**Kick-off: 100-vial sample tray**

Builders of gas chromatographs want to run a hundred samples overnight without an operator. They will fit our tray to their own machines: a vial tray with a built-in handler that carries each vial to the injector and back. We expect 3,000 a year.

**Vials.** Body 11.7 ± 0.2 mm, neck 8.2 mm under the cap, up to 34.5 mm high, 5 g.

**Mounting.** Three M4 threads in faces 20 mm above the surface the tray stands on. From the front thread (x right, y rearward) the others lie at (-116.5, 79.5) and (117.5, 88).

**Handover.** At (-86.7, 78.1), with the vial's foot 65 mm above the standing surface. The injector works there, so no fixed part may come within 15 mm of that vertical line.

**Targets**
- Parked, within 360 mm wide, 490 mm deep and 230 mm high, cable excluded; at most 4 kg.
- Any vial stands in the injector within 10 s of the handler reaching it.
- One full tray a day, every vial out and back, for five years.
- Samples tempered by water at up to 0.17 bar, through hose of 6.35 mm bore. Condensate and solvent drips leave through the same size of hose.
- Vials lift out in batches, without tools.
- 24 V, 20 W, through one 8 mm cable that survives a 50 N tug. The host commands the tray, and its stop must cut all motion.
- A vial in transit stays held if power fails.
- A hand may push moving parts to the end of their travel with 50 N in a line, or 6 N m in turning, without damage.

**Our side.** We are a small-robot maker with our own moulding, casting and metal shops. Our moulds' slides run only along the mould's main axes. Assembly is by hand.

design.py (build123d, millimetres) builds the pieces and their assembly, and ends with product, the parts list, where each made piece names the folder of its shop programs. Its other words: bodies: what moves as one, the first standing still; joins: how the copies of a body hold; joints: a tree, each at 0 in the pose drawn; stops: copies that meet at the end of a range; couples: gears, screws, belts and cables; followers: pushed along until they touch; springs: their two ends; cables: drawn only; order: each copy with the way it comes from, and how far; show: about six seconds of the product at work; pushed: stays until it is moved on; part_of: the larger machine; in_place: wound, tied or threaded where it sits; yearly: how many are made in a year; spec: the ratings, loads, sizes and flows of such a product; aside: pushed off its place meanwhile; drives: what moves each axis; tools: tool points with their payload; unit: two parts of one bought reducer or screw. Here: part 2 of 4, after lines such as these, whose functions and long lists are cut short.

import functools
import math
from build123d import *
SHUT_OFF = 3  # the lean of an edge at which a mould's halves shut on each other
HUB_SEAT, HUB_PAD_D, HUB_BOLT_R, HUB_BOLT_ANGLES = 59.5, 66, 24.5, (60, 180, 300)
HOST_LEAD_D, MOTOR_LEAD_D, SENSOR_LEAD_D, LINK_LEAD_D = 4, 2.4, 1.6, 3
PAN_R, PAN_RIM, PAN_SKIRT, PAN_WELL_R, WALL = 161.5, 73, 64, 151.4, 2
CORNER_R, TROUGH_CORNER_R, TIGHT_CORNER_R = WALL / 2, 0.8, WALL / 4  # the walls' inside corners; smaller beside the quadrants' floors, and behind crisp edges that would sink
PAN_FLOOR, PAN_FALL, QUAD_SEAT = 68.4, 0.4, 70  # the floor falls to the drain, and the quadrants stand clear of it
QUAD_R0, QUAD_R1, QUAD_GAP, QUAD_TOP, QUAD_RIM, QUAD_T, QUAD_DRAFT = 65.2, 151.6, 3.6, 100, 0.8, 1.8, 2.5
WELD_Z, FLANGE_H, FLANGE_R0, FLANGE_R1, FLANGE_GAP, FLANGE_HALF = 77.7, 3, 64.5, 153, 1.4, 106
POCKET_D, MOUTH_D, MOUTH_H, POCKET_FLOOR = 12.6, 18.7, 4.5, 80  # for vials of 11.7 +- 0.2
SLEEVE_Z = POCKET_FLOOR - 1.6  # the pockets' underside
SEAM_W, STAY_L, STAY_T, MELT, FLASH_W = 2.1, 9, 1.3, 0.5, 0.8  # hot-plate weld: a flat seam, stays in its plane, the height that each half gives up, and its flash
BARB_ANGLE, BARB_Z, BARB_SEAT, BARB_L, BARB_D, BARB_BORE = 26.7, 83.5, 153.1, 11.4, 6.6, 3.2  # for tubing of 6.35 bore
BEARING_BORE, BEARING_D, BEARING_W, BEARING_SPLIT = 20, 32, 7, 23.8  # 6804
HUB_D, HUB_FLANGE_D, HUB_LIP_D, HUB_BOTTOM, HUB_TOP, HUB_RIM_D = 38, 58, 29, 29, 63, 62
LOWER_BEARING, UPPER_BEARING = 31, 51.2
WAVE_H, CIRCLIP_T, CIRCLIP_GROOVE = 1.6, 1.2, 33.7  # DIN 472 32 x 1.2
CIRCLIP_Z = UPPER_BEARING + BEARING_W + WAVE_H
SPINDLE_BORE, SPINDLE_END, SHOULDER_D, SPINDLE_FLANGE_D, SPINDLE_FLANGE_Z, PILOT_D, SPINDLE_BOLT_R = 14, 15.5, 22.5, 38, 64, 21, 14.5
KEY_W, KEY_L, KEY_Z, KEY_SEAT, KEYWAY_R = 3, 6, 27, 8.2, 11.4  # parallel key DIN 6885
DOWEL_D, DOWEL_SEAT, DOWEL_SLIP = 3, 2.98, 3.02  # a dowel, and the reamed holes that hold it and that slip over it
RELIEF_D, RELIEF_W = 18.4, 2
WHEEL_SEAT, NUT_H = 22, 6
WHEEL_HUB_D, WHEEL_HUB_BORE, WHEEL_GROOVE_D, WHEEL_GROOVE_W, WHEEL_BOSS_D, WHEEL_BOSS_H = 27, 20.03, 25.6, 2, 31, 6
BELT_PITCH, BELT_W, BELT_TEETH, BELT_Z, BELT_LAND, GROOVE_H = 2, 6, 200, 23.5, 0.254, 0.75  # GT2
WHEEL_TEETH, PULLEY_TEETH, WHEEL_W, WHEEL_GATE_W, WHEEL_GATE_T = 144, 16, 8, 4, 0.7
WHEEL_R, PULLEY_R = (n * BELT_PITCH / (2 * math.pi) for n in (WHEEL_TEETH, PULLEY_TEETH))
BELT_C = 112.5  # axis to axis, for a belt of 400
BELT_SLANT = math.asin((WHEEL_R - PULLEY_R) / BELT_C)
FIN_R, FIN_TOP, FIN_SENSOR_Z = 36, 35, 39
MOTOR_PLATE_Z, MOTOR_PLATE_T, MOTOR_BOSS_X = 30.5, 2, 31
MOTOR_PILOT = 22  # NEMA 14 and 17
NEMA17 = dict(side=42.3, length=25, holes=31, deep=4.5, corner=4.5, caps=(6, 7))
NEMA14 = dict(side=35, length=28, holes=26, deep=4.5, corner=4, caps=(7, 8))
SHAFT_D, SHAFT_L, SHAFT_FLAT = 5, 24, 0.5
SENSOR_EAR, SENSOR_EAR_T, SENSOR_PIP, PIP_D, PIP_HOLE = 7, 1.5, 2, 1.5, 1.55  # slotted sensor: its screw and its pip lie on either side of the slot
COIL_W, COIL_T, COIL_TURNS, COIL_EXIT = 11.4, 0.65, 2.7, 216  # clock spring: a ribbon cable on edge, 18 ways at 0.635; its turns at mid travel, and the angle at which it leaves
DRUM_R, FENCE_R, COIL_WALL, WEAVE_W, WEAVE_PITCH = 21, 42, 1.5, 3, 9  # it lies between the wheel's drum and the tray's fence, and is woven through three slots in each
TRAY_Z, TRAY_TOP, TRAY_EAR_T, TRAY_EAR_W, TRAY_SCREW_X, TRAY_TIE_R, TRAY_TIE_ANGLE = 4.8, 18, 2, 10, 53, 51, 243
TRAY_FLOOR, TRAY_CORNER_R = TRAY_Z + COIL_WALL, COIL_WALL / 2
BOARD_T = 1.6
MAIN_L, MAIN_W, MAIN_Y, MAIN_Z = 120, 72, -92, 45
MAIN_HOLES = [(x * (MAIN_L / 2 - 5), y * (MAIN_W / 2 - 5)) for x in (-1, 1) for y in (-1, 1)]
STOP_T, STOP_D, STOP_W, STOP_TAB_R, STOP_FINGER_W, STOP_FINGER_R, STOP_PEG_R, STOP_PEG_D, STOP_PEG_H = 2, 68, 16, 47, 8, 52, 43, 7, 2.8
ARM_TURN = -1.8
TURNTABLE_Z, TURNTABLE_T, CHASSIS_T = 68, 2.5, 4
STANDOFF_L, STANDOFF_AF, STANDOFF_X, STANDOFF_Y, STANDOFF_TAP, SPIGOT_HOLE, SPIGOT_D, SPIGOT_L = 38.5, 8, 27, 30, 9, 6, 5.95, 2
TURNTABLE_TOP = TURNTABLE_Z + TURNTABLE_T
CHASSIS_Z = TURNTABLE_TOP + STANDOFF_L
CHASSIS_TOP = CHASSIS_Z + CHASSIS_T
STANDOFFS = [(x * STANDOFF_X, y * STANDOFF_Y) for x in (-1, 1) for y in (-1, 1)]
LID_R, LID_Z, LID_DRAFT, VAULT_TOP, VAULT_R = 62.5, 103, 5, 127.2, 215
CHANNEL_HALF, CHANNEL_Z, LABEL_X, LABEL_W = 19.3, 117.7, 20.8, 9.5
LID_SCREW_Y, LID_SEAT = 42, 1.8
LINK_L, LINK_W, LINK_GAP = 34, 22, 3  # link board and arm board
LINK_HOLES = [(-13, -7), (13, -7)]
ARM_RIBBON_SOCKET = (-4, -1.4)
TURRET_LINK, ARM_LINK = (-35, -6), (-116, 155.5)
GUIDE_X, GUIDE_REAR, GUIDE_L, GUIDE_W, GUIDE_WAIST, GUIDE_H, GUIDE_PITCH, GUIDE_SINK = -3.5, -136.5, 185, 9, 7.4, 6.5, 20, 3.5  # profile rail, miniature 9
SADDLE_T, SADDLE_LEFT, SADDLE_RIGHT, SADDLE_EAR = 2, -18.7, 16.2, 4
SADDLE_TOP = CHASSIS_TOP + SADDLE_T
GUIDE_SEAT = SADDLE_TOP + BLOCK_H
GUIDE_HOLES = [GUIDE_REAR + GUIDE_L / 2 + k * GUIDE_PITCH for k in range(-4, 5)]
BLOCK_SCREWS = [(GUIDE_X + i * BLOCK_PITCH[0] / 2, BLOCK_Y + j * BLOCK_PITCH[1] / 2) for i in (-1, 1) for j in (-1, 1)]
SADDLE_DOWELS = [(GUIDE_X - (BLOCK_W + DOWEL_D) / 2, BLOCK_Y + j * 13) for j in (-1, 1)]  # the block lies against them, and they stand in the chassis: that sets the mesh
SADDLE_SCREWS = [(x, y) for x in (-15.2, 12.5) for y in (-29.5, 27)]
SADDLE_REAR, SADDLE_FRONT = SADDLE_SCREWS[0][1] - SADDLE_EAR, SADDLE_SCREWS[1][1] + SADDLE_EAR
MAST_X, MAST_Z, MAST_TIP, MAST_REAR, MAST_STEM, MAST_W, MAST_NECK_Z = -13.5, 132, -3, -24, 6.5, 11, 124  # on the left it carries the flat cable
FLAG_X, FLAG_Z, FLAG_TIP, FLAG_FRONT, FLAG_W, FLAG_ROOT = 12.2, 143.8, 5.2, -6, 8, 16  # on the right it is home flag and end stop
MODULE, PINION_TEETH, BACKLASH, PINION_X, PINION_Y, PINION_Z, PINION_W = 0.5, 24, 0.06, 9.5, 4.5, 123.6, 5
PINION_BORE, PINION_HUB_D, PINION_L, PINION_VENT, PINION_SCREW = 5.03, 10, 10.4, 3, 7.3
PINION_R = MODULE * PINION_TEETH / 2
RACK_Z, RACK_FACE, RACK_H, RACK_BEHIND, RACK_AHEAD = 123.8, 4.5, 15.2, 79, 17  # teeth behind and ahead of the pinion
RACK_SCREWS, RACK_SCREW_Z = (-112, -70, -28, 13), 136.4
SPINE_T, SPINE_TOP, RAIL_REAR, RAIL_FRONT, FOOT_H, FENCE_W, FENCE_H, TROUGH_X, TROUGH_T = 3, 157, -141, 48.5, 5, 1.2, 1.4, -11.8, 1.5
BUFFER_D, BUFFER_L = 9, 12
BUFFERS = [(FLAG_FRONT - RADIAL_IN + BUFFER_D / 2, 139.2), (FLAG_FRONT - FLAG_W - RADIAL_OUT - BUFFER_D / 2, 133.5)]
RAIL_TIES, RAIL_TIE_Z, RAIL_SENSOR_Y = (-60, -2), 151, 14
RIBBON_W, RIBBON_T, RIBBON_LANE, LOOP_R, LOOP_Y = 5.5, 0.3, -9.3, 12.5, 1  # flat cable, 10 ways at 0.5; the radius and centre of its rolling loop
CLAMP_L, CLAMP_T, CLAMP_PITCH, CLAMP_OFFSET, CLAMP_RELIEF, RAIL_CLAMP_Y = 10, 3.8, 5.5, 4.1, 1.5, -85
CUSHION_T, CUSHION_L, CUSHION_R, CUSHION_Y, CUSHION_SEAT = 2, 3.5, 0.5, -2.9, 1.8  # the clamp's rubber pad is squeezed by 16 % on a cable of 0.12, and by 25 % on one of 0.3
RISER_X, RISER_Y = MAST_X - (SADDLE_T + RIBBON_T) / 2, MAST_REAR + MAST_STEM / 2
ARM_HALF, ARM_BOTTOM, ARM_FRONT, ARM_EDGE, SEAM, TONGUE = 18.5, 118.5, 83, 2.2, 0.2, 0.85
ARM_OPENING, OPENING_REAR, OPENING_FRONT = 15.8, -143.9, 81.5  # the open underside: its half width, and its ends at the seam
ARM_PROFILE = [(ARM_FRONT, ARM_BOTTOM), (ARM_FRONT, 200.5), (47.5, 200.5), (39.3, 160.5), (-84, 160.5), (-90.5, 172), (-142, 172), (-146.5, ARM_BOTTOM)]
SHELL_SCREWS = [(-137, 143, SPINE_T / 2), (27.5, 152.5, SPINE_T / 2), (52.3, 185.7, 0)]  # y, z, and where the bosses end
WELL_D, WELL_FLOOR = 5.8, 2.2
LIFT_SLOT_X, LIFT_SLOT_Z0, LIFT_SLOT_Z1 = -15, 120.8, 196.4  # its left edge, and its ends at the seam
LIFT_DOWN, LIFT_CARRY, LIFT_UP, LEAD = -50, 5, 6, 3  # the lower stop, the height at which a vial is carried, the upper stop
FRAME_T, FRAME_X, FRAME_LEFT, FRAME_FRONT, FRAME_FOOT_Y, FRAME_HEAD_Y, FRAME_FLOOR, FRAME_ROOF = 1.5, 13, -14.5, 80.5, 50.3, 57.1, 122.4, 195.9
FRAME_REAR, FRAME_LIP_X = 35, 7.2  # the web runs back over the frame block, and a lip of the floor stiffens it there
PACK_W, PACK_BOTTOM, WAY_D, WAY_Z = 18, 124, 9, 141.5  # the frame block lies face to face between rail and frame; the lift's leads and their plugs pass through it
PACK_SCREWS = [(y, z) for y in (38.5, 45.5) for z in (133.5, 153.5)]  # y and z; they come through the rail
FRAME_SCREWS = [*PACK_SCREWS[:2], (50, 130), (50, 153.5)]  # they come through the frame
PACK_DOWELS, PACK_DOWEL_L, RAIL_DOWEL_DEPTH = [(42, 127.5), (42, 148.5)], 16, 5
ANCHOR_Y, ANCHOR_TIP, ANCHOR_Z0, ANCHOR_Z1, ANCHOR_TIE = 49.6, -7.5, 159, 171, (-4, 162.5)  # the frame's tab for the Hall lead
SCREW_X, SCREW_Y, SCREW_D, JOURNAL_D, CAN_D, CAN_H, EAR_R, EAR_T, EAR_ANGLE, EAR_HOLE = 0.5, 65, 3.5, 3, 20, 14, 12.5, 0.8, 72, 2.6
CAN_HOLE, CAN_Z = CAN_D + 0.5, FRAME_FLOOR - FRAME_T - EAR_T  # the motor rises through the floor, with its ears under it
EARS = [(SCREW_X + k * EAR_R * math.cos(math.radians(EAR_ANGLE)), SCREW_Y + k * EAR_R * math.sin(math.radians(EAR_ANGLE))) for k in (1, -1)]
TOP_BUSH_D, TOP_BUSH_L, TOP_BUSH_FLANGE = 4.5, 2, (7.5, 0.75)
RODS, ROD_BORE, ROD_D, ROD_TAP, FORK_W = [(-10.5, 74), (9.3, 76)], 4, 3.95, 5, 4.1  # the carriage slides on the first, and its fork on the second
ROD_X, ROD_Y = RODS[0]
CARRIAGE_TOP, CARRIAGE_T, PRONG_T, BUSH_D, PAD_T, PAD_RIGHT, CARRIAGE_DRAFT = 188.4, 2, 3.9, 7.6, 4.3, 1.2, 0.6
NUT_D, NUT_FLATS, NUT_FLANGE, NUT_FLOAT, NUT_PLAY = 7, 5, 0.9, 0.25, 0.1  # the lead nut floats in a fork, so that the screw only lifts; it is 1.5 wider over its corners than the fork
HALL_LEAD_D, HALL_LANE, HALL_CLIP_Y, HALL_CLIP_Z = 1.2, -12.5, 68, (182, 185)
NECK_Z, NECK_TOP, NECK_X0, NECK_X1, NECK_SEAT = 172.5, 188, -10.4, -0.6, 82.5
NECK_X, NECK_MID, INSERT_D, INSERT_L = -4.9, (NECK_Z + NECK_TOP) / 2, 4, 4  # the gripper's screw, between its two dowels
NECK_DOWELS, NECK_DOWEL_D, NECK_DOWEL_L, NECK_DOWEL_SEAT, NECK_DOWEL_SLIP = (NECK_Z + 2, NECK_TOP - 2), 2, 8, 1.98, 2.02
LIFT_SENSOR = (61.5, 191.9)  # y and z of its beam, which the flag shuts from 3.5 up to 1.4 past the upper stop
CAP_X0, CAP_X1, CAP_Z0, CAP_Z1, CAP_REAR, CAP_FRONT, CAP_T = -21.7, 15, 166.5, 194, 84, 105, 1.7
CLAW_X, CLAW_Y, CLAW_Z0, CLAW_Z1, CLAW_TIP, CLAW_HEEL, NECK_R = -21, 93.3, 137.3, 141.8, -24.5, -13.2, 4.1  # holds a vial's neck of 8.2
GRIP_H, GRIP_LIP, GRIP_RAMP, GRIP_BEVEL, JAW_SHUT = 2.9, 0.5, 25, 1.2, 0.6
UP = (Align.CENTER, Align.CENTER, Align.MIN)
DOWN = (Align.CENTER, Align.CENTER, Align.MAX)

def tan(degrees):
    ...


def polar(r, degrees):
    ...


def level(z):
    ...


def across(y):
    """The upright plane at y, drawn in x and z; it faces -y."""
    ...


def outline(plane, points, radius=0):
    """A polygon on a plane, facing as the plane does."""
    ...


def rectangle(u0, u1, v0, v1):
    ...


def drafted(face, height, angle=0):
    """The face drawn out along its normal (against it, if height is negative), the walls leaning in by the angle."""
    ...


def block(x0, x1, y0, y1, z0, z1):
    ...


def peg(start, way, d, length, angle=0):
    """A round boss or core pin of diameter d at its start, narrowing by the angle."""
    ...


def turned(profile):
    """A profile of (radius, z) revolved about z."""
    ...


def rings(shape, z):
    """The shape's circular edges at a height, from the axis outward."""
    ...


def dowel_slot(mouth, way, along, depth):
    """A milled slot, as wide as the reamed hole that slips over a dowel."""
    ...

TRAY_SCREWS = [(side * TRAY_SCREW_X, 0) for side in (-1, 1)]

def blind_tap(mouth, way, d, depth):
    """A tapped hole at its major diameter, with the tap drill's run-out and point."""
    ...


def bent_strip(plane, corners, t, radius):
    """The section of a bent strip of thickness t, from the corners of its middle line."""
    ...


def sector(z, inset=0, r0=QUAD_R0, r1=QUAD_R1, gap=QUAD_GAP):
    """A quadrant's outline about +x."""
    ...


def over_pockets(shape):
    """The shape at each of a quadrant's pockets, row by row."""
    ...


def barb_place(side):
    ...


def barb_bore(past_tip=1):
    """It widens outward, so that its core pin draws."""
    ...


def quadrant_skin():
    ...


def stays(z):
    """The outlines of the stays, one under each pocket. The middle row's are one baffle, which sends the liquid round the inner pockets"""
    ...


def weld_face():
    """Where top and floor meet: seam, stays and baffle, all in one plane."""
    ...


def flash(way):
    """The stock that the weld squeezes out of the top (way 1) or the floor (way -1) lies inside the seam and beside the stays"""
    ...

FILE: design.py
@functools.cache
def quadrant_moulding(stock=0):
    """The top, its barbs' bores still solid, standing proud at the weld by the stock."""
    r, roof = POCKET_D / 2, QUAD_TOP - QUAD_T
    sleeve = turned([(0, SLEEVE_Z), (r + 1.4, SLEEVE_Z), (r + 1.7, QUAD_TOP - MOUTH_H - 0.6), (MOUTH_D / 2 + 1.6, QUAD_TOP - 0.6), (0, QUAD_TOP - 0.6)])
    baffle, *pads = stays(WELD_Z)
    with BuildPart() as room:  # for the tempering liquid; it is vented as it is filled, by holding the quadrant with its outlet up
        add(drafted(sector(WELD_Z, QUAD_T - 0.1), roof - WELD_Z, QUAD_DRAFT))
        add([*over_pockets(sleeve), drafted(baffle, QUAD_TOP - MOUTH_H - WELD_Z + 2, -0.6), *[drafted(pad, SLEEVE_Z - WELD_Z) for pad in pads]], mode=Mode.SUBTRACT)
    with BuildPart() as quadrant:
        add(quadrant_skin())
        add(room.part, mode=Mode.SUBTRACT)
        add([drafted(face, -stock) for face in weld_face()] if stock else flash(1))
    return quadrant.part


def make_quadrant(stock=0):
    """Its origin lies at the height of the barbs."""
    with BuildPart() as quadrant:
        with Locations((0, 0, -BARB_Z)):
            add(quadrant_moulding(stock))
            add([barb_place(side) * barb_bore() for side in (-1, 1)], mode=Mode.SUBTRACT)
    return quadrant.part


def quadrant_floor_skin():
    with BuildPart() as skin:
        add(drafted(sector(WELD_Z, 0.1), QUAD_SEAT - WELD_Z, QUAD_DRAFT))
        add(drafted(sector(WELD_Z, QUAD_T - 0.1 - SEAM_W), -1.5))
    return skin.part


@functools.cache
def make_quadrant_floor(stock=0):
    """With stock, it stands proud at the weld, as it is moulded. Nothing rises past the weld's plane, so the hot plate is flat."""
    depth = QUAD_SEAT + QUAD_T - WELD_Z
    with BuildPart() as floor:
        add(quadrant_floor_skin())
        add(drafted(sector(WELD_Z, QUAD_T - 0.1), depth, QUAD_DRAFT), mode=Mode.SUBTRACT)
        add([drafted(stay, depth, -0.7) for stay in stays(WELD_Z)])  # welded to the pockets, so that the liquid's pressure cannot bulge the floor
        add([drafted(face, stock) for face in weld_face()] if stock else flash(-1))
    return floor.part


# ================================================================ rotation drive
HUB_RIM_Z = HUB_SEAT + STOP_T + 0.3  # the rim keeps the stop ring down
HUB_PROFILE = [(HUB_LIP_D / 2, HUB_BOTTOM), (HUB_D / 2 - 0.8, HUB_BOTTOM), (HUB_D / 2 - 0.02, HUB_BOTTOM + 0.8), (HUB_D / 2 - 0.02, HUB_SEAT), (HUB_FLANGE_D / 2, HUB_SEAT),
               (HUB_FLANGE_D / 2, HUB_RIM_Z), (HUB_RIM_D / 2, HUB_RIM_Z), (HUB_RIM_D / 2, HUB_TOP),
               (BEARING_D / 2 + 0.5, HUB_TOP), (BEARING_D / 2, HUB_TOP - 0.5), (BEARING_D / 2, LOWER_BEARING), (HUB_LIP_D / 2, LOWER_BEARING)]


def make_hub():
    with BuildPart() as hub:
        add(turned(HUB_PROFILE))
        with Locations((0, 0, CIRCLIP_Z + CIRCLIP_T)):
            Cylinder(CIRCLIP_GROOVE / 2, CIRCLIP_T + 0.1, align=DOWN, mode=Mode.SUBTRACT)
        with Locations(*[(*polar(HUB_BOLT_R, a), HUB_TOP) for a in HUB_BOLT_ANGLES]):
            Hole(2.25, HUB_TOP - HUB_SEAT)
    return hub.part


def stop_ring_plan():
    with BuildSketch() as plan:
        Circle(STOP_D / 2)
        Circle(HUB_FLANGE_D / 2 + 0.25, mode=Mode.SUBTRACT)
    return plan.face()


def make_stop_ring():
    z, y = HUB_SEAT + STOP_T / 2, STOP_TAB_R + STOP_T / 2
    with BuildPart() as ring:
        extrude(level(HUB_SEAT) * stop_ring_plan(), STOP_T, dir=(0, 0, 1))
        extrude(bent_strip(Plane.YZ, [(STOP_D / 2 - 3, z), (y, z), (y, TURNTABLE_TOP)], STOP_T, STOP_T), STOP_W / 2, both=True)
    return ring.part


SPINDLE_TOP, SPINDLE_SHOULDER = TURNTABLE_TOP - 0.3, UPPER_BEARING + BEARING_W
SPINDLE_BOLTS, SPINDLE_DOWELS = [polar(SPINDLE_BOLT_R, a) for a in range(45, 360, 90)], [(-SPINDLE_BOLT_R, 0), (SPINDLE_BOLT_R, 0)]


def key_shape(depth):
    with BuildSketch() as plan:
        SlotOverall(KEY_L, KEY_W, rotation=90)
    return drafted(Plane.YZ * plan.face(), depth)


def make_spindle():
    """Hollow for the turret's leads and their plugs; its lower end is threaded M20 x 1."""
    r, bore = BEARING_BORE / 2, SPINDLE_BORE / 2
    with BuildPart() as spindle:
        add(turned([(bore, SPINDLE_END + 0.5), (bore + 0.5, SPINDLE_END), (r - 0.7, SPINDLE_END), (r, SPINDLE_END + 0.7), (r, WHEEL_SEAT - 0.5), (RELIEF_D / 2, WHEEL_SEAT - 0.5), (RELIEF_D / 2, WHEEL_SEAT - 0.5 + RELIEF_W),
                    (r, WHEEL_SEAT - 0.5 + RELIEF_W), (r, SPINDLE_SHOULDER), (SHOULDER_D / 2, SPINDLE_SHOULDER), (SHOULDER_D / 2, SPINDLE_FLANGE_Z), (SPINDLE_FLANGE_D / 2, SPINDLE_FLANGE_Z),
                    (SPINDLE_FLANGE_D / 2, TURNTABLE_Z), (PILOT_D / 2 - 0.1, TURNTABLE_Z), (PILOT_D / 2 - 0.1, SPINDLE_TOP - 0.4), (PILOT_D / 2 - 0.5, SPINDLE_TOP), (bore + 0.5, SPINDLE_TOP), (bore, SPINDLE_TOP - 0.5)]))
        add(Pos(KEY_SEAT, 0, KEY_Z) * key_shape(KEY_W), mode=Mode.SUBTRACT)
        with Locations(*[(x, y, TURNTABLE_Z) for x, y in SPINDLE_DOWELS]):
            Hole(DOWEL_SEAT / 2, TURNTABLE_Z - SPINDLE_FLANGE_Z)
        with Locations(*[(x, y, TURNTABLE_Z) for x, y in SPINDLE_BOLTS]):
            Hole(1.5, TURNTABLE_Z - SPINDLE_FLANGE_Z)
    return spindle.part


def sleeve(d, bore, length):
    with BuildPart() as part:
        Cylinder(d / 2, length, align=UP)
        Cylinder(bore / 2, length, align=UP, mode=Mode.SUBTRACT)
    return part.part


SPACER_D, SPACER_BORE, SPACER_L = 23.6, 20.1, UPPER_BEARING - LOWER_BEARING - BEARING_W


def make_inner_spacer():
    return sleeve(SPACER_D, SPACER_BORE, SPACER_L)


OUTER_SPACER = (BEARING_D - 0.3, HUB_LIP_D, SPACER_L - 0.1)  # shorter than the inner one, so that the wave washer loads the balls


def make_outer_spacer():
    return sleeve(*OUTER_SPACER)


def belt_grooves(teeth, radius, start):
    """A toothed wheel's outline for a GT2 belt."""
    with BuildSketch() as groove:
        Polygon((0.3, 0.72), (-GROOVE_H, 0.56), (-GROOVE_H, -0.56), (0.3, -0.72), align=None)
        fillet(groove.vertices().sort_by(Axis.X)[:2], 0.45)
    with BuildSketch() as wheel:
        Circle(radius - BELT_LAND)
        with PolarLocations(radius - BELT_LAND, teeth, start):
            add(groove.sketch, mode=Mode.SUBTRACT)
    return wheel.face()


# the belt's first tooth lies half a pitch past the point where it leaves the wheel
WHEEL_PHASE = 180 - math.degrees(BELT_SLANT) + 180 / WHEEL_TEETH
PULLEY_PHASE = 180 - math.degrees(BELT_SLANT + (BELT_PITCH / 2 - BELT_C * math.cos(BELT_SLANT)) / PULLEY_R)
WHEEL_Z, WHEEL_WEB, WHEEL_HUB_L = BELT_Z - WHEEL_W / 2 - WHEEL_SEAT, 2.5, LOWER_BEARING - WHEEL_SEAT  # from the nut's face
WHEEL_GROOVE_Z = (WHEEL_BOSS_H - WHEEL_GROOVE_W) / 2


def make_wheel_hub():
    """The wheel is moulded over its knurl and groove, so that the nut clamps the bearings through metal only. The knurl is left plain"""
    r, bore, groove, nose, top = WHEEL_HUB_D / 2, WHEEL_HUB_BORE / 2, WHEEL_GROOVE_D / 2, SPACER_D / 2, WHEEL_HUB_L
    with BuildPart() as hub:
        add(turned([(bore, 0), (r, 0), (r, WHEEL_GROOVE_Z), (groove, WHEEL_GROOVE_Z), (groove, WHEEL_GROOVE_Z + WHEEL_GROOVE_W), (r, WHEEL_GROOVE_Z + WHEEL_GROOVE_W), (r, top - 0.5),
                    (nose, top - 0.5), (nose, top), (bore + 0.3, top), (bore, top - 0.3)]))
        add(block(0, KEYWAY_R, -KEY_W / 2, KEY_W / 2, 0, top), mode=Mode.SUBTRACT)
    return hub.part


FENCE_SLOTS = [COIL_EXIT - k * math.degrees(WEAVE_PITCH / FENCE_R) for k in (2, 1, 0)]
DRUM_END = FENCE_SLOTS[0] - 360 * COIL_TURNS  # the clock spring winds anticlockwise, from the drum outward
DRUM_SLOTS = [DRUM_END - k * math.degrees(WEAVE_PITCH / DRUM_R) for k in range(3)]


def weave_slots(r, root, height, angles, lean=1):
    """Slots through a round wall, from their root to its free edge."""
    slot = drafted(outline(level(root), rectangle(r - 2 * COIL_WALL, r + 2 * COIL_WALL, -WEAVE_W / 2, WEAVE_W / 2)), height, -lean)
    return [slot.rotate(Axis.Z, angle) for angle in angles]


@functools.cache
def make_rotation_wheel():
    rim, top, fin_top, drum_foot = WHEEL_R - 3.4, WHEEL_Z + WHEEL_W, FIN_TOP - WHEEL_SEAT, TRAY_FLOOR + 0.5 - WHEEL_SEAT
    with BuildPart() as drum:  # for the clock spring; the nut's socket goes in inside it
        add(turned([(DRUM_R - COIL_WALL, 0), (DRUM_R - COIL_WALL + 0.15, drum_foot), (DRUM_R, drum_foot), (DRUM_R + 0.15, 0)]))
        add(weave_slots(DRUM_R, TRAY_TOP - WHEEL_SEAT, drum_foot, DRUM_SLOTS), mode=Mode.SUBTRACT)
    with BuildPart() as wheel:
        extrude(level(WHEEL_Z) * belt_grooves(WHEEL_TEETH, WHEEL_R, WHEEL_PHASE - ARM_TURN), WHEEL_W, dir=(0, 0, 1))
        add(peg((0, 0, WHEEL_Z), (0, 0, 1), 2 * rim, -WHEEL_Z, 2), mode=Mode.SUBTRACT)
        add(peg((0, 0, top), (0, 0, -1), 2 * rim, top - WHEEL_WEB, 2), mode=Mode.SUBTRACT)
        add(peg((0, 0, WHEEL_BOSS_H), (0, 0, -1), WHEEL_BOSS_D, WHEEL_BOSS_H - WHEEL_WEB, -2))
        fin = outline(Plane.XZ, [(FIN_R - 0.9, WHEEL_WEB), (FIN_R + 0.9, WHEEL_WEB), (FIN_R + 0.7, fin_top), (FIN_R - 0.7, fin_top)])
        add(Solid.revolve(fin, 360, Axis.Z).intersect(drafted(outline(level(WHEEL_WEB), rectangle(-50, 50, 0, 50)), 12, 1)))  # home flag: blocks the beam over half a turn
        add(drum.part)
        add(block(rim + 0.2, WHEEL_R - BELT_LAND, -WHEEL_GATE_W / 2, WHEEL_GATE_W / 2, WHEEL_Z - WHEEL_GATE_T, WHEEL_Z))  # the gate's pad, clear of the teeth
        add([peg((0, 0, 0), (0, 0, 1), WHEEL_GROOVE_D, WHEEL_HUB_L), make_wheel_hub()], mode=Mode.SUBTRACT)
    return wheel.part


TRAY_TIE_W = LINK_LEAD_D + MOTOR_LEAD_D + 0.2


@functools.cache
def coil_tray_skin():
    """A cup with two ears for its screws, and a third with two eyes for the tie."""
    with BuildSketch(level(TRAY_TOP)) as ears:
        with PolarLocations(TRAY_SCREW_X - TRAY_EAR_W, 2):
            SlotCenterToCenter(2 * TRAY_EAR_W, TRAY_EAR_W)
        with Locations(*TRAY_SCREWS):
            Circle(1.7, mode=Mode.SUBTRACT)
        with PolarLocations(TRAY_TIE_R, 1, TRAY_TIE_ANGLE):
            RectangleRounded(2 * (TRAY_TIE_R - FENCE_R + 1), TRAY_EAR_W, 2)
            with GridLocations(TRAY_TIE_W + 1.4, 1, 2, 1):
                Rectangle(1.8, 3.2, mode=Mode.SUBTRACT)
    with BuildPart() as skin:
        add(peg((0, 0, TRAY_TOP), (0, 0, -1), 2 * (FENCE_R + COIL_WALL + 0.2), TRAY_TOP - TRAY_Z, 1))
        fillet(rings(skin, TRAY_Z), TRAY_CORNER_R + COIL_WALL)
        extrude(ears.sketch, -TRAY_EAR_T)
    return skin.part


def fence_slots():
    return weave_slots(FENCE_R, TRAY_FLOOR, TRAY_TOP - TRAY_FLOOR, FENCE_SLOTS, SHUT_OFF)


def make_coil_tray():
    """It hangs under the wheel on two cast posts, and carries the clock spring."""
    with BuildPart() as tray:
        add(coil_tray_skin())
        add(peg((0, 0, TRAY_FLOOR), (0, 0, 1), 2 * FENCE_R, TRAY_TOP - TRAY_FLOOR, -1), mode=Mode.SUBTRACT)
        fillet(rings(tray, TRAY_FLOOR), TRAY_CORNER_R)
        add(fence_slots(), mode=Mode.SUBTRACT)
    return tray.part


def square(pitch, x=0, y=0):
    return [(x + i * pitch / 2, y + j * pitch / 2) for i in (-1, 1) for j in (-1, 1)]


def motor_plate_plan():
    with BuildSketch() as plan:
        RectangleRounded(2 * MOTOR_BOSS_X + 12, 44, 6)
        Circle(MOTOR_PILOT / 2 + 0.1, mode=Mode.SUBTRACT)
        with Locations(*square(NEMA17["holes"])):
            Circle(1.7, mode=Mode.SUBTRACT)
        with Locations((-MOTOR_BOSS_X, 0), (MOTOR_BOSS_X, 0)):  # the motor slides to tension the belt
            SlotOverall(8.4, 3.4, rotation=90, mode=Mode.SUBTRACT)
    return plan.face()


def make_motor_plate():
    with BuildPart() as plate:
        extrude(motor_plate_plan(), MOTOR_PLATE_T, dir=(0, 0, 1))
    return plate.part


def board(length, width, holes, d):
    with BuildPart() as part:
        with BuildSketch():
            Rectangle(length, width)
            with Locations(*holes):
                Circle(d / 2, mode=Mode.SUBTRACT)
        extrude(amount=BOARD_T)
    return part.part


def make_main_board():
    return board(MAIN_L, MAIN_W, MAIN_HOLES, 3.2)


def make_link_board():
    return board(LINK_L, LINK_W, LINK_HOLES, 2.7)


def make_arm_board():
    return board(LINK_L, LINK_W, LINK_HOLES, 2.7)


# ================================================================ turret
TURNTABLE_REAMED = [(x, y, SPIGOT_HOLE) for x, y in STANDOFFS] + [(*SPINDLE_DOWELS[0], DOWEL_SLIP)]


def turntable_plan():
    with BuildSketch() as plan:
        RectangleRounded(2 * STANDOFF_X + 12, 2 * STANDOFF_Y + 12, 6)
        Rectangle(STOP_FINGER_W, STOP_FINGER_R, align=(Align.CENTER, Align.MAX))
        fillet(plan.vertices().filter_by_position(Axis.X, -STOP_FINGER_W, STOP_FINGER_W), 1.5)
        Circle(PILOT_D / 2, mode=Mode.SUBTRACT)
        with Locations(*SPINDLE_BOLTS):
            Circle(1.7, mode=Mode.SUBTRACT)
    return plan.face()


def make_turntable():
    with BuildPart() as plate:
        extrude(turntable_plan(), TURNTABLE_T, dir=(0, 0, 1))
        for x, y, d in TURNTABLE_REAMED:
            with Locations((x, y, TURNTABLE_T)):
                Hole(d / 2)
        add(dowel_slot((*SPINDLE_DOWELS[1], TURNTABLE_T), (0, 0, -1), (1, 0, 0), TURNTABLE_T), mode=Mode.SUBTRACT)
    return plate.part


def hexagon(across_flats, z, height):
    with BuildSketch() as plan:
        RegularPolygon(across_flats / 2, 6, major_radius=False)
    return drafted(level(z) * plan.face(), height)


def make_standoff():
    """Its spigots stand in reamed holes, and so clock the chassis to the turntable"""
    with BuildPart() as standoff:
        with Locations((0, 0, -SPIGOT_L)):
            Cylinder(SPIGOT_D / 2, STANDOFF_L + 2 * SPIGOT_L, align=UP)
        chamfer(standoff.edges().filter_by(GeomType.CIRCLE), 0.3)
        add(hexagon(STANDOFF_AF, 0, STANDOFF_L))
        add([blind_tap((0, 0, z), (0, 0, way), 4, STANDOFF_TAP) for z, way in ((-SPIGOT_L, 1), (STANDOFF_L + SPIGOT_L, -1))], mode=Mode.SUBTRACT)
    return standoff.part


TURRET_LINK_SCREWS = [(TURRET_LINK[0] + x, TURRET_LINK[1] - y) for x, y in LINK_HOLES]
CHASSIS_TAPS = [(x, y, 2.5) for x, y in [*TURRET_LINK_SCREWS, (0, -LID_SCREW_Y), (0, LID_SCREW_Y)]] + [(x, y, 3) for x, y in SADDLE_SCREWS]
CHASSIS_REAMED = [(x, y, SPIGOT_HOLE) for x, y in STANDOFFS] + [(*SADDLE_DOWELS[0], DOWEL_SLIP)]
RADIAL_MOTOR_SCREWS = square(NEMA14["holes"], PINION_X, PINION_Y)
PILOT_BORE, SINK_D, HEAD_ROOM_D, HEAD_ROOM = MOTOR_PILOT + 0.03, 6.8, 6.5, 1.9  # for the motor's pilot, for a countersunk M3, and for the heads of the block's screws


def countersunk(mouth, way, depth):
    """A hole for an ISO 10642 screw M3."""
    return Plane(mouth, z_dir=way) * turned([(0, 0), (SINK_D / 2, 0), (1.7, SINK_D / 2 - 1.7), (1.7, depth), (0, depth)])

def chassis_plan(bore):
    with BuildSketch() as plan:
        Rectangle(2 * STANDOFF_X + 12, 2 * STANDOFF_Y + 12)
        Rectangle(16, 2 * LID_SCREW_Y + 12)
        with Locations((TURRET_LINK[0], TURRET_LINK_SCREWS[0][1])):
            Rectangle(LINK_L + 2, 12)
        fillet(plan.vertices(), 4)
        with Locations((PINION_X, PINION_Y)):
            Circle(bore / 2, mode=Mode.SUBTRACT)
        with Locations((RISER_X, RISER_Y + 0.5)):
            SlotOverall(RIBBON_W + 4, 4, rotation=90, mode=Mode.SUBTRACT)
    return plan.face()


def make_chassis():
    with BuildPart() as plate:
        extrude(chassis_plan(PILOT_BORE), CHASSIS_T, dir=(0, 0, 1))
        for x, y, d in CHASSIS_TAPS + CHASSIS_REAMED:
            with Locations((x, y, CHASSIS_T)):
                Hole(d / 2)
        add(dowel_slot((*SADDLE_DOWELS[1], CHASSIS_T), (0, 0, -1), (0, 1, 0), CHASSIS_T), mode=Mode.SUBTRACT)
        with Locations(*[(x, y, CHASSIS_T) for x, y in BLOCK_SCREWS]):
            Hole(HEAD_ROOM_D / 2, HEAD_ROOM)
        add([countersunk((x, y, CHASSIS_T), (0, 0, -1), CHASSIS_T) for x, y in RADIAL_MOTOR_SCREWS], mode=Mode.SUBTRACT)
    return plate.part


def vault(drop):
    return peg((0, -80, VAULT_TOP - VAULT_R), (0, 1, 0), 2 * (VAULT_R - drop), 160)


def lid_lobes(wall=0):
    """The turret cover's drum under its vault, less the arm's channel; with wall, the room inside."""
    low, half = LID_Z - bool(wall), CHANNEL_HALF + wall
    with BuildPart() as channel:
        add(drafted(outline(level(CHANNEL_Z - wall), rectangle(-half, half, -80, 80)), 15, -1))
        fillet(channel.edges().filter_by(Axis.Y).group_by(Axis.Z)[0], wall or CORNER_R)
    with BuildPart() as part:
        add(peg((0, 0, low), (0, 0, 1), 2 * (LID_R - wall), 30, LID_DRAFT).rotate(Axis.Z, 90))
        add(vault(wall), mode=Mode.INTERSECT)
        add(channel.part, mode=Mode.SUBTRACT)
        if wall:
            fillet([e for e in part.edges() if e.bounding_box().min.Z > CHANNEL_Z - wall - 0.1 and (e.geom_type != GeomType.LINE or e.center().Z > VAULT_TOP - 2 * wall)], TIGHT_CORNER_R)
        else:
            fillet([e for e in part.edges() if e.bounding_box().min.Z > CHANNEL_Z + 0.1 and e.geom_type != GeomType.LINE], 1.2)
    return part.part


@functools.cache
def turret_cover_skin():
    with BuildPart() as label:  # a recess for a name plate on each side of the channel
        add(block(LABEL_X, LABEL_X + LABEL_W, -70, 70, CHANNEL_Z, VAULT_TOP + 1))
        mirror(about=Plane.YZ)
        add(peg((0, 0, CHANNEL_Z), (0, 0, 1), 2 * (LID_R - 3.6), 15), mode=Mode.INTERSECT)
        add(vault(0.3), mode=Mode.SUBTRACT)
    with BuildPart() as skin:
        add(lid_lobes())
        add(label.part, mode=Mode.SUBTRACT)
        add(drafted(outline(level(CHANNEL_Z - WALL), rectangle(SADDLE_LEFT - 0.3, SADDLE_RIGHT + 0.5, SADDLE_REAR - 0.5, SADDLE_FRONT + 0.5), 2), WALL + CORNER_R), mode=Mode.SUBTRACT)
        for y in (-LID_SCREW_Y, LID_SCREW_Y):
            add(peg((0, y, CHASSIS_TOP + LID_SEAT), (0, 0, 1), 6.2, 4, -2), mode=Mode.SUBTRACT)
            add(peg((0, y, CHASSIS_TOP), (0, 0, 1), 2.9, 3), mode=Mode.SUBTRACT)
    return skin.part


def make_turret_cover():
    with BuildPart() as room:
        add(lid_lobes(WALL))
        for y in (-LID_SCREW_Y, LID_SCREW_Y):
            add(peg((0, y, CHASSIS_TOP), (0, 0, 1), 9.6, 4, -2), mode=Mode.SUBTRACT)
        fillet(rings(room, CHANNEL_Z - WALL)[:2], TIGHT_CORNER_R)
    with BuildPart() as cover:
        add(turret_cover_skin())
        add(room.part, mode=Mode.SUBTRACT)
    return cover.part


# ================================================================ radial slide
MAST_ROOT_X, FLAG_ROOT_X = MAST_X + 1.5 * SADDLE_T, FLAG_X - 1.5 * SADDLE_T  # where their bends begin
MAST_TOP, MAST_CLAMP = MAST_Z + SADDLE_T / 2, (RIBBON_LANE + CLAMP_OFFSET, MAST_REAR + MAST_W / 2)
MAST_SIDE = [(MAST_REAR + MAST_STEM, MAST_NECK_Z), (MAST_REAR + MAST_W, MAST_NECK_Z)]  # y and z: it widens over the block
FLAG_SIDE = [(FLAG_FRONT - FLAG_ROOT, SADDLE_TOP + 4), (FLAG_FRONT - FLAG_W, 128)]  # y and z: it narrows under the rear buffer
MAST_TAPS = [(MAST_CLAMP[0], MAST_CLAMP[1] + k * CLAMP_PITCH / 2) for k in (-1, 1)]


def saddle_plan():
    with BuildSketch() as plan:
        add(outline(Plane.XY, rectangle(SADDLE_LEFT, SADDLE_RIGHT, SADDLE_REAR, SADDLE_FRONT), 2))
        add(outline(Plane.XY, rectangle(SADDLE_LEFT - 1, MAST_ROOT_X + 1, MAST_REAR - SADDLE_T, MAST_REAR + MAST_STEM + SADDLE_T)), mode=Mode.SUBTRACT)
        add(outline(Plane.XY, rectangle(FLAG_ROOT_X - 1, SADDLE_RIGHT + 1, FLAG_FRONT - FLAG_ROOT - SADDLE_T, SADDLE_FRONT - 2 * SADDLE_EAR)), mode=Mode.SUBTRACT)
        with Locations((PINION_X, PINION_Y)):
            Circle(SHAFT_D / 2 + 0.75, mode=Mode.SUBTRACT)
        with Locations(*SADDLE_SCREWS, *BLOCK_SCREWS):
            Circle(1.7, mode=Mode.SUBTRACT)
    return plan.face()


def make_saddle():
    """It carries the guide's block, so that the whole arm lifts off the turret and goes back on two dowels."""
    z = CHASSIS_TOP + SADDLE_T / 2
    mast = bent_strip(Plane.XZ, [(MAST_ROOT_X + 2, z), (MAST_X, z), (MAST_X, MAST_Z), (MAST_TIP, MAST_Z)], SADDLE_T, SADDLE_T)
    flag = bent_strip(Plane.XZ, [(FLAG_ROOT_X - 2, z), (FLAG_X, z), (FLAG_X, FLAG_Z), (FLAG_TIP, FLAG_Z)], SADDLE_T, SADDLE_T)
    with BuildPart() as saddle:
        extrude(level(CHASSIS_TOP) * saddle_plan(), SADDLE_T, dir=(0, 0, 1))
        for section, edge, (low, high) in ((mast, MAST_REAR, MAST_SIDE), (flag, FLAG_FRONT, FLAG_SIDE)):
            side = outline(Plane.YZ.offset(SADDLE_LEFT), [(edge, CHASSIS_TOP), (low[0], CHASSIS_TOP), low, high, (high[0], SPINE_TOP), (edge, SPINE_TOP)])
            add(Solid.extrude(section, (0, SADDLE_REAR, 0)) & drafted(side, SADDLE_RIGHT - SADDLE_LEFT))
        with Locations(*[(x, y, SADDLE_TOP) for x, y in SADDLE_DOWELS]):
            Hole(DOWEL_SEAT / 2, SADDLE_T)
        with Locations(*[(x, y, MAST_TOP) for x, y in MAST_TAPS]):
            Hole(1, SADDLE_T)
    return saddle.part


CLAMP_HEEL, CLAMP_STEP, CLAMP_NOSE = -2.2, 0.9, CLAMP_OFFSET + RIBBON_W / 2 + 0.4


def ribbon_room():
    """A relief over the cable, and a deeper seat for the pad."""
    edge = CUSHION_Y + CUSHION_L / 2 + 0.3
    return block(CLAMP_STEP, CLAMP_NOSE + 1, -CLAMP_L, CLAMP_L, 0, CLAMP_RELIEF).fuse(block(CLAMP_STEP, CLAMP_NOSE + 1, -CLAMP_L, edge, 0, CUSHION_SEAT))


def make_ribbon_clamp():
    """It seats under its two screws. Only its pad presses the flat cable, beside the fold, which lies free under the relief."""
    with BuildPart() as clamp:
        add(drafted(outline(Plane.XY, rectangle(CLAMP_HEEL, CLAMP_NOSE, -CLAMP_L / 2, CLAMP_L / 2), 1), CLAMP_T, 1))
        add(ribbon_room(), mode=Mode.SUBTRACT)
        with GridLocations(1, CLAMP_PITCH, 1, 2):
            Hole(1.1)
    return clamp.part


def make_clamp_pad():
    with BuildPart() as pad:
        with BuildSketch():
            RectangleRounded(RIBBON_W, CUSHION_L, CUSHION_R)
        extrude(amount=CUSHION_T)
    return pad.part


PINION_SEAT = CHASSIS_Z + SHAFT_L - PINION_Z


def make_pinion():
    """It slips on until the shaft's end meets the step in its bore; a set screw bears on the shaft's flat."""
    base, tip, root = PINION_R * math.cos(math.radians(20)), PINION_R + MODULE, PINION_R - 1.25 * MODULE
    involute = lambda r: math.degrees(math.tan(math.acos(base / r)) - math.acos(base / r))
    half = lambda r: math.degrees((math.pi * MODULE / 2 - BACKLASH) / (2 * PINION_R)) + involute(PINION_R) - involute(max(r, base))
    with BuildPart() as pinion:
        with BuildSketch():
            with BuildLine():
                for k in range(PINION_TEETH):
                    at = lambda r, side, k=k: polar(r, 360 * k / PINION_TEETH + side * half(r))
                    Line(at(root, -1), at(base, -1))
                    ThreePointArc(at(base, -1), at(PINION_R, -1), at(tip, -1))
                    RadiusArc(at(tip, -1), at(tip, 1), -tip)
                    ThreePointArc(at(tip, 1), at(PINION_R, 1), at(base, 1))
                    Line(at(base, 1), at(root, 1))
                    RadiusArc(at(root, 1), at(root, -1, k + 1), -root)
            make_face()
        extrude(amount=PINION_W)
        Cylinder(PINION_HUB_D / 2, PINION_L, align=UP)
        bore, vent = PINION_BORE / 2, PINION_VENT / 2
        add(turned([(0, 0), (bore + 0.3, 0), (bore, 0.3), (bore, PINION_SEAT), (vent, PINION_SEAT), (vent, PINION_L), (0, PINION_L)]), mode=Mode.SUBTRACT)
        add(peg((0, 0, PINION_SCREW), (1, 0, 0), 3, PINION_HUB_D), mode=Mode.SUBTRACT)
    return pinion.part


RACK_PITCH, RACK_X = math.pi * MODULE, PINION_X - PINION_R
RACK_REAR, RACK_FRONT = PINION_Y - RACK_BEHIND * RACK_PITCH, PINION_Y + RACK_AHEAD * RACK_PITCH


def make_rack():
    root, tip = RACK_X - 1.25 * MODULE, RACK_X + MODULE
    half = lambda x: RACK_PITCH / 4 - BACKLASH / 2 - (x - RACK_X) * tan(20)
    with BuildPart() as rack:
        add(block(SPINE_T / 2, root, RACK_REAR, RACK_FRONT, RACK_Z, RACK_Z + RACK_H))
        with BuildSketch(level(RACK_Z)):
            with Locations((0, (RACK_REAR + RACK_FRONT) / 2)), GridLocations(1, RACK_PITCH, 1, RACK_BEHIND + RACK_AHEAD):
                Polygon((root, -half(root)), (tip, -half(tip)), (tip, half(tip)), (root, half(root)), align=None)
        extrude(amount=RACK_FACE)
        for y in RACK_SCREWS:
            add(peg((0, y, RACK_SCREW_Z), (1, 0, 0), 2.3, 5), mode=Mode.SUBTRACT)
        y, z = (c - BUFFER_D / 2 - 0.5 for c in BUFFERS[0])
        add(block(0, tip, y, RACK_FRONT, z, SPINE_TOP), mode=Mode.SUBTRACT)  # clears the front buffer
    return rack.part


FENCE_X, FOOT_TOP = GUIDE_X - GUIDE_W / 2, GUIDE_SEAT + FOOT_H
RIBBON_Z = ARM_LINK[1] + ARM_RIBBON_SOCKET[1]
ARM_LINK_SCREWS = [(ARM_LINK[0] + x, ARM_LINK[1] + y) for x, y in LINK_HOLES]
RAIL_CLAMP_SCREWS = [(RAIL_CLAMP_Y + k * CLAMP_PITCH / 2, RIBBON_Z - CLAMP_OFFSET) for k in (-1, 1)]
RAIL_TAPS = ([(y, RACK_SCREW_Z, 2) for y in RACK_SCREWS] + [(RAIL_SENSOR_Y, FLAG_Z + SENSOR_EAR, 2)] + [(y, z, 2) for y, z in RAIL_CLAMP_SCREWS]
             + [(y, z, 3) for y, z in BUFFERS] + [(y, z, 2.5) for y, z in ARM_LINK_SCREWS])
RAIL_HOLES = [(RAIL_SENSOR_Y, FLAG_Z - SENSOR_PIP, PIP_HOLE)] + [(y, RAIL_TIE_Z, 4) for y in RAIL_TIES] + [(y, z, 3.4) for y, z, *_ in SHELL_SCREWS[:2] + PACK_SCREWS]


def rail_section(stock=0):
    """A web on a foot. The guide's seat and fence are milled from the stock; the ledge on the left is the floor of the flat cable's way."""
    spine, left, seat, low = SPINE_T / 2, FENCE_X - FENCE_W, GUIDE_SEAT - stock, GUIDE_SEAT - FENCE_H
    return [(TROUGH_X, FOOT_TOP), (TROUGH_X, FOOT_TOP - TROUGH_T), (left, FOOT_TOP - TROUGH_T), (left, low), (FENCE_X + stock, low), (FENCE_X + stock, seat), (spine, seat), (spine, SPINE_TOP),
            (-spine, SPINE_TOP), (-spine, FOOT_TOP)]


def make_rail():
    with BuildPart() as rail:
        extrude(outline(across(RAIL_FRONT), rail_section()), RAIL_FRONT - RAIL_REAR)
        for y, z, d in RAIL_TAPS + RAIL_HOLES:
            add(peg((-SPINE_T, y, z), (1, 0, 0), d, 2 * SPINE_T), mode=Mode.SUBTRACT)
        r, point = DOWEL_SLIP / 2, DOWEL_D / 2 - 0.1
        blind = turned([(0, 0), (r, 0), (r, RAIL_DOWEL_DEPTH), (point, RAIL_DOWEL_DEPTH), (0, RAIL_DOWEL_DEPTH + point * tan(20))])
        add(Plane((SPINE_T / 2, *PACK_DOWELS[0]), z_dir=(-1, 0, 0)) * blind, mode=Mode.SUBTRACT)
        add(dowel_slot((SPINE_T / 2, *PACK_DOWELS[1]), (-1, 0, 0), (0, 0, 1), SPINE_T), mode=Mode.SUBTRACT)
        with Locations(*[(GUIDE_X, y, FOOT_TOP) for y in GUIDE_HOLES]):
            Cylinder(1.5, FOOT_H, align=DOWN, mode=Mode.SUBTRACT)
    return rail.part


# ================================================================ arm shells
def arm_profile(x, inset=0):
    with BuildSketch() as profile:
        add(outline(Plane.XY, ARM_PROFILE))
        if inset:
            offset(amount=-inset, kind=Kind.INTERSECTION)
        corners = profile.vertices()
        hollow = [corners.sort_by_distance((*ARM_PROFILE[k], 0))[0] for k in (3, 4)]
        fillet([v for v in corners if v not in hollow], 3 - inset * 0.9)
        fillet([profile.vertices().sort_by_distance(v)[0] for v in hollow], 1.5 + inset)
    return Plane.YZ.offset(x) * profile.face()


def shell_body(side, start, inset=0):
    """Half the arm's outside, or of what lies inset under it, from x = start; side is 1 on the right and -1 on the left."""
    with BuildPart() as body:
        add(drafted(arm_profile(side * start, inset), side * (ARM_HALF - inset - start), 1))
        fillet(body.faces().sort_by(Axis.X)[-1 if side > 0 else 0].edges(), max(ARM_EDGE - inset, 0.5))
    return body.part


@functools.cache
def shell_skin(side):
    with BuildPart() as skin:
        add(shell_body(side, SEAM))
        if side > 0:
            for y, z, end in SHELL_SCREWS:
                add(peg((end + WELL_FLOOR, y, z), (1, 0, 0), WELL_D, ARM_HALF, -0.6), mode=Mode.SUBTRACT)
                add(peg((end, y, z), (1, 0, 0), 3.2, WELL_FLOOR), mode=Mode.SUBTRACT)
    return skin.part


def shell_openings(side):
    """The open underside, through which the saddle reaches the rail, and the lift's slot. Both narrow away from the seam."""
    underside = drafted(outline(Plane.YZ, rectangle(OPENING_REAR, OPENING_FRONT, ARM_BOTTOM - WALL, ARM_BOTTOM + WALL + 1.3)), side * ARM_OPENING, SHUT_OFF)
    if side > 0:
        return [underside]
    with BuildPart() as slot:
        add(drafted(outline(Plane.YZ, rectangle(ARM_FRONT - 2 * WALL, ARM_FRONT + WALL, LIFT_SLOT_Z0, LIFT_SLOT_Z1)), LIFT_SLOT_X, SHUT_OFF))
        fillet(slot.edges().filter_by(Axis.Y).group_by(Axis.X)[0], 1)
    return [underside, slot.part]


def make_right_shell():
    with BuildPart() as room:
        add(shell_body(1, SEAM, WALL))
        add(drafted(arm_profile(SEAM, 0.95), TONGUE - SEAM))  # rebate for the left shell's tongue
        for y, z, end in SHELL_SCREWS:
            add(peg((end, y, z), (1, 0, 0), WELL_D + 2.8, ARM_HALF, -0.6), mode=Mode.SUBTRACT)
    y, z, end = SHELL_SCREWS[2]
    with BuildPart() as shell:
        add(shell_skin(1))
        add(room.part, mode=Mode.SUBTRACT)
        add(shell_openings(1), mode=Mode.SUBTRACT)
        add(Plane((end, y, z), z_dir=(1, 0, 0)) * sleeve(WELL_D + 2, 3.2, SEAM))
    return shell.part


def make_left_shell():
    with BuildPart() as shell:
        add(shell_skin(-1))
        add(drafted(arm_profile(-SEAM, 1.05), TONGUE))  # tongue
        add(drafted(arm_profile(-SEAM, WALL), TONGUE), mode=Mode.SUBTRACT)
        add(shell_body(-1, SEAM, WALL), mode=Mode.SUBTRACT)
        add(shell_openings(-1), mode=Mode.SUBTRACT)
        add(drafted(outline(Plane.YZ.offset(-SEAM), rectangle(OPENING_REAR, ARM_FRONT, ARM_BOTTOM, ARM_BOTTOM + WALL + 1.3)), 2), mode=Mode.SUBTRACT)  # the tongue ends at both openings
        add(block(-SEAM, 2, ARM_FRONT - 4, ARM_FRONT, ARM_BOTTOM, LIFT_SLOT_Z1 + 0.6), mode=Mode.SUBTRACT)
        for y, z, end in SHELL_SCREWS:  # bosses for thread-forming screws
            add(peg((-end, y, z), (-1, 0, 0), 5.8, ARM_HALF - 1 - end, -0.6))
            add(peg((-end, y, z), (-1, 0, 0), 2.4, ARM_HALF - WALL - end, 0.55), mode=Mode.SUBTRACT)
    return shell.part


# ================================================================ lift
FRAME_LINE = [(FRAME_LEFT, FRAME_FLOOR - FRAME_T / 2), (FRAME_X + FRAME_T / 2, FRAME_FLOOR - FRAME_T / 2), (FRAME_X + FRAME_T / 2, FRAME_ROOF + FRAME_T / 2), (FRAME_LEFT, FRAME_ROOF + FRAME_T / 2)]
LIFT_SENSOR_SCREW, LIFT_SENSOR_PIP = (LIFT_SENSOR[0] + SENSOR_EAR, LIFT_SENSOR[1]), (LIFT_SENSOR[0] - SENSOR_PIP, LIFT_SENSOR[1])
FRAME_WEB = [(FRAME_REAR, SPINE_TOP), (FRAME_HEAD_Y, SPINE_TOP)]
ROD_SCREW_HOLE, PACK_T = 2.2, FRAME_X - SPINE_T / 2
WAY_X, PACK_TAPS = FRAME_X - PACK_T / 2, PACK_SCREWS + FRAME_SCREWS[2:]


def make_frame_block():
    """It is tapped through, for the rail's screws from the left and the frame's from the right; its two dowels stand in both."""
    with BuildPart() as pack:
        with BuildSketch(Plane.YZ.offset(FRAME_X)):
            with Locations((FRAME_REAR, PACK_BOTTOM)):
                Rectangle(PACK_W, SPINE_TOP - PACK_BOTTOM, align=Align.MIN)
            with Locations(*PACK_TAPS):
                Circle(1.5, mode=Mode.SUBTRACT)
            with Locations(*PACK_DOWELS):
                Circle(DOWEL_SEAT / 2, mode=Mode.SUBTRACT)
        extrude(amount=-PACK_T)
        with Locations(across(FRAME_REAR)), Locations((WAY_X, WAY_Z)):
            Hole(WAY_D / 2, PACK_W)
    return pack.part


def make_lift_frame():
    """The motor goes in from below with its screw and nut. It has play in the floor, so that it lines up with the bush in the roof."""
    side, x = [(FRAME_FRONT, 115), (FRAME_REAR, 115), *FRAME_WEB, (FRAME_HEAD_Y, 205), (FRAME_FRONT, 205)], FRAME_X + FRAME_T / 2
    with BuildPart() as frame:
        extrude(bent_strip(across(FRAME_FRONT), FRAME_LINE, FRAME_T, FRAME_T), 60, dir=(0, -1, 0))
        extrude(outline(Plane.YZ, side), 20, both=True, mode=Mode.INTERSECT)
        add(block(FRAME_LEFT, FRAME_LIP_X, FRAME_REAR, FRAME_FOOT_Y, FRAME_FLOOR - FRAME_T, FRAME_FLOOR), mode=Mode.SUBTRACT)  # clears the guide's block
        extrude(bent_strip(level(ANCHOR_Z0), [(x, FRAME_HEAD_Y), (x, ANCHOR_Y), (ANCHOR_TIP, ANCHOR_Y)], FRAME_T, FRAME_T), ANCHOR_Z1 - ANCHOR_Z0, dir=(0, 0, 1))
        add(peg((ANCHOR_TIE[0], ANCHOR_Y - FRAME_T, ANCHOR_TIE[1]), (0, 1, 0), 4, 2 * FRAME_T), mode=Mode.SUBTRACT)
        for at, d in [*[(at, ROD_SCREW_HOLE) for at in RODS], *[(at, 2) for at in EARS], ((SCREW_X, SCREW_Y), CAN_HOLE)]:
            add(peg((*at, FRAME_FLOOR), (0, 0, -1), d, FRAME_T), mode=Mode.SUBTRACT)
        for at, d in [*[(at, ROD_BORE) for at in RODS], ((SCREW_X, SCREW_Y), TOP_BUSH_D)]:
            add(peg((*at, FRAME_ROOF), (0, 0, 1), d, FRAME_T), mode=Mode.SUBTRACT)
        for at, d in [(LIFT_SENSOR_SCREW, 2), (LIFT_SENSOR_PIP, PIP_HOLE), *[(at, 3.4) for at in FRAME_SCREWS], (PACK_DOWELS[0], DOWEL_SLIP)]:
            add(peg((FRAME_X, *at), (1, 0, 0), d, FRAME_T), mode=Mode.SUBTRACT)
        add(dowel_slot((FRAME_X, *PACK_DOWELS[1]), (1, 0, 0), (0, 0, 1), FRAME_T), mode=Mode.SUBTRACT)
    return frame.part


ROD_L = FRAME_ROOF + FRAME_T - FRAME_FLOOR


def make_guide_rod():
    """Screwed to the frame's floor; its top is free to slide in the roof."""
    with BuildPart() as rod:
        Cylinder(ROD_D / 2, ROD_L, align=UP)
        chamfer(rod.edges().filter_by(GeomType.CIRCLE), 0.3)
        add(blind_tap((0, 0, 0), (0, 0, 1), 2, ROD_TAP), mode=Mode.SUBTRACT)
    return rod.part


CARRIAGE_BOTTOM, COLLAR_Z = FRAME_FLOOR - LIFT_DOWN, FRAME_ROOF - LIFT_UP
FLAG_BACK, FLAG_END = LIFT_SENSOR[0] - 1.1, FRAME_X - 3.7
CLIP_SIDE = [(HALL_CLIP_Y - 1.6, HALL_CLIP_Z[1]), (HALL_CLIP_Y + 0.9, HALL_CLIP_Z[1]), (HALL_CLIP_Y + 2, CARRIAGE_TOP)]  # y and z of the lead clip's top


def carriage_pad():
    return drafted(outline(level(CARRIAGE_TOP), rectangle(ROD_X, PAD_RIGHT, FRAME_FRONT - PAD_T, FRAME_FRONT)), NECK_Z - CARRIAGE_TOP, CARRIAGE_DRAFT)


def carriage_plan():
    """A deck with two forks that open to the right: for the lead nut, and for the second rod. The rear prong is the home flag."""
    (x, y), half = RODS[1], NUT_FLATS / 2 + NUT_FLOAT
    back, flag, tip = FLAG_BACK, FLAG_END, x + FORK_W / 2
    with BuildSketch() as plan:
        add(outline(Plane.XY, [(ROD_X, FRAME_FRONT - 0.5), (ROD_X, ROD_Y - 2), (SCREW_X - 7.5, back), (flag, back), (flag, SCREW_Y - half), (SCREW_X + 4, SCREW_Y - half), (SCREW_X + 4, SCREW_Y + half),
                               (x - 2, y - 4.5), (tip, y - 4.5), (tip, FRAME_FRONT - 0.5)]))
        add(outline(Plane.XY, rectangle(SCREW_X - NUT_D / 2 - 2 * NUT_FLOAT, FRAME_X, SCREW_Y - half, SCREW_Y + half), 1), mode=Mode.SUBTRACT)
        add(outline(Plane.XY, rectangle(x - FORK_W / 2 - 0.5, FRAME_X, y - FORK_W / 2, y + FORK_W / 2), 1), mode=Mode.SUBTRACT)
    return level(CARRIAGE_TOP) * plan.face()


def over_lead_clip():
    side = drafted(outline(Plane.YZ.offset(HALL_LANE - 4), [*CLIP_SIDE, (CLIP_SIDE[0][0] - 0.3, CARRIAGE_TOP)]), 8)
    return side & drafted(outline(level(HALL_CLIP_Z[1]), rectangle(HALL_LANE - 3, HALL_LANE + 1.9, FLAG_BACK, ROD_Y)), CARRIAGE_TOP - HALL_CLIP_Z[1], -SHUT_OFF)


def carriage_moulding(under=0):
    """The carriage with its bore, which is moulded under size and reamed."""
    top, pinch = level(CARRIAGE_TOP), (HALL_LEAD_D - 0.1) / 2
    with BuildPart() as clip:  # the Hall lead is pressed into its open groove
        add(drafted(outline(top, rectangle(HALL_LANE - 1.8, HALL_LANE + 1.8, CLIP_SIDE[0][0], ROD_Y - 1)), HALL_CLIP_Z[0] - CARRIAGE_TOP, CARRIAGE_DRAFT))
        add([over_lead_clip(), block(HALL_LANE - pinch, HALL_LANE + pinch, 0, HALL_CLIP_Y + pinch, *HALL_CLIP_Z)], mode=Mode.SUBTRACT)
    with BuildPart() as carriage:
        add(drafted(carriage_plan(), -CARRIAGE_T))
        fin = rectangle(SCREW_X + NUT_D / 2 + 1, FLAG_END, FLAG_BACK, SCREW_Y - NUT_D / 2 - 0.1)  # keeps the beam shut up to the stop
        add(drafted(outline(level(CARRIAGE_TOP - CARRIAGE_T), fin), CARRIAGE_T - PRONG_T, CARRIAGE_DRAFT))
        add([carriage_pad(), clip.part])
        add(peg((ROD_X, ROD_Y, CARRIAGE_TOP), (0, 0, -1), BUSH_D, CARRIAGE_TOP - CARRIAGE_BOTTOM, CARRIAGE_DRAFT))
        add(peg((ROD_X, ROD_Y, CARRIAGE_TOP), (0, 0, 1), BUSH_D - 0.6, COLLAR_Z - CARRIAGE_TOP, 2))  # meets the roof
        add(peg((ROD_X, ROD_Y, COLLAR_Z), (0, 0, -1), ROD_BORE - under, COLLAR_Z - CARRIAGE_BOTTOM, CARRIAGE_DRAFT if under else 0), mode=Mode.SUBTRACT)
    return carriage.part


def make_carriage():
    with BuildPart() as carriage:
        add(carriage_moulding())
        for z, d in [(NECK_MID, INSERT_D), *[(z, NECK_DOWEL_SLIP) for z in NECK_DOWELS]]:
            add(peg((NECK_X, FRAME_FRONT, z), (0, -1, 0), d, PAD_T + 1), mode=Mode.SUBTRACT)
    return carriage.part


# ================================================================ gripper
def claw_pad(back, way, shut):
    """A jaw's grip, rising from y = back: a ramp, a lip, and a hollow for the vial's neck; its nose is bevelled underneath. way is 1 for the rear jaw."""
    centre, top, nose = CLAW_Y + way * shut, CLAW_Z1 - 0.1, CLAW_TIP + 0.15
    lip, crest = centre - way * (NECK_R - GRIP_LIP), CLAW_X - math.sqrt(NECK_R**2 - (NECK_R - GRIP_LIP)**2) - 0.1
    with BuildPart() as pad:
        add(drafted(outline(level(top), [(nose, back), (nose, lip - way * (crest - nose) * tan(GRIP_RAMP)), (crest, lip), (-17.2, lip), (-14.2, back)]), -GRIP_H))
        add(peg((CLAW_X, centre, CLAW_Z0), (0, 0, 1), 2 * NECK_R, 6), mode=Mode.SUBTRACT)
        add(drafted(outline(across(CAP_FRONT), [(nose, top - 0.6), (nose, top - GRIP_H), (nose + GRIP_BEVEL, top - GRIP_H)]), CAP_FRONT - CAP_REAR), mode=Mode.SUBTRACT)
    return pad.part
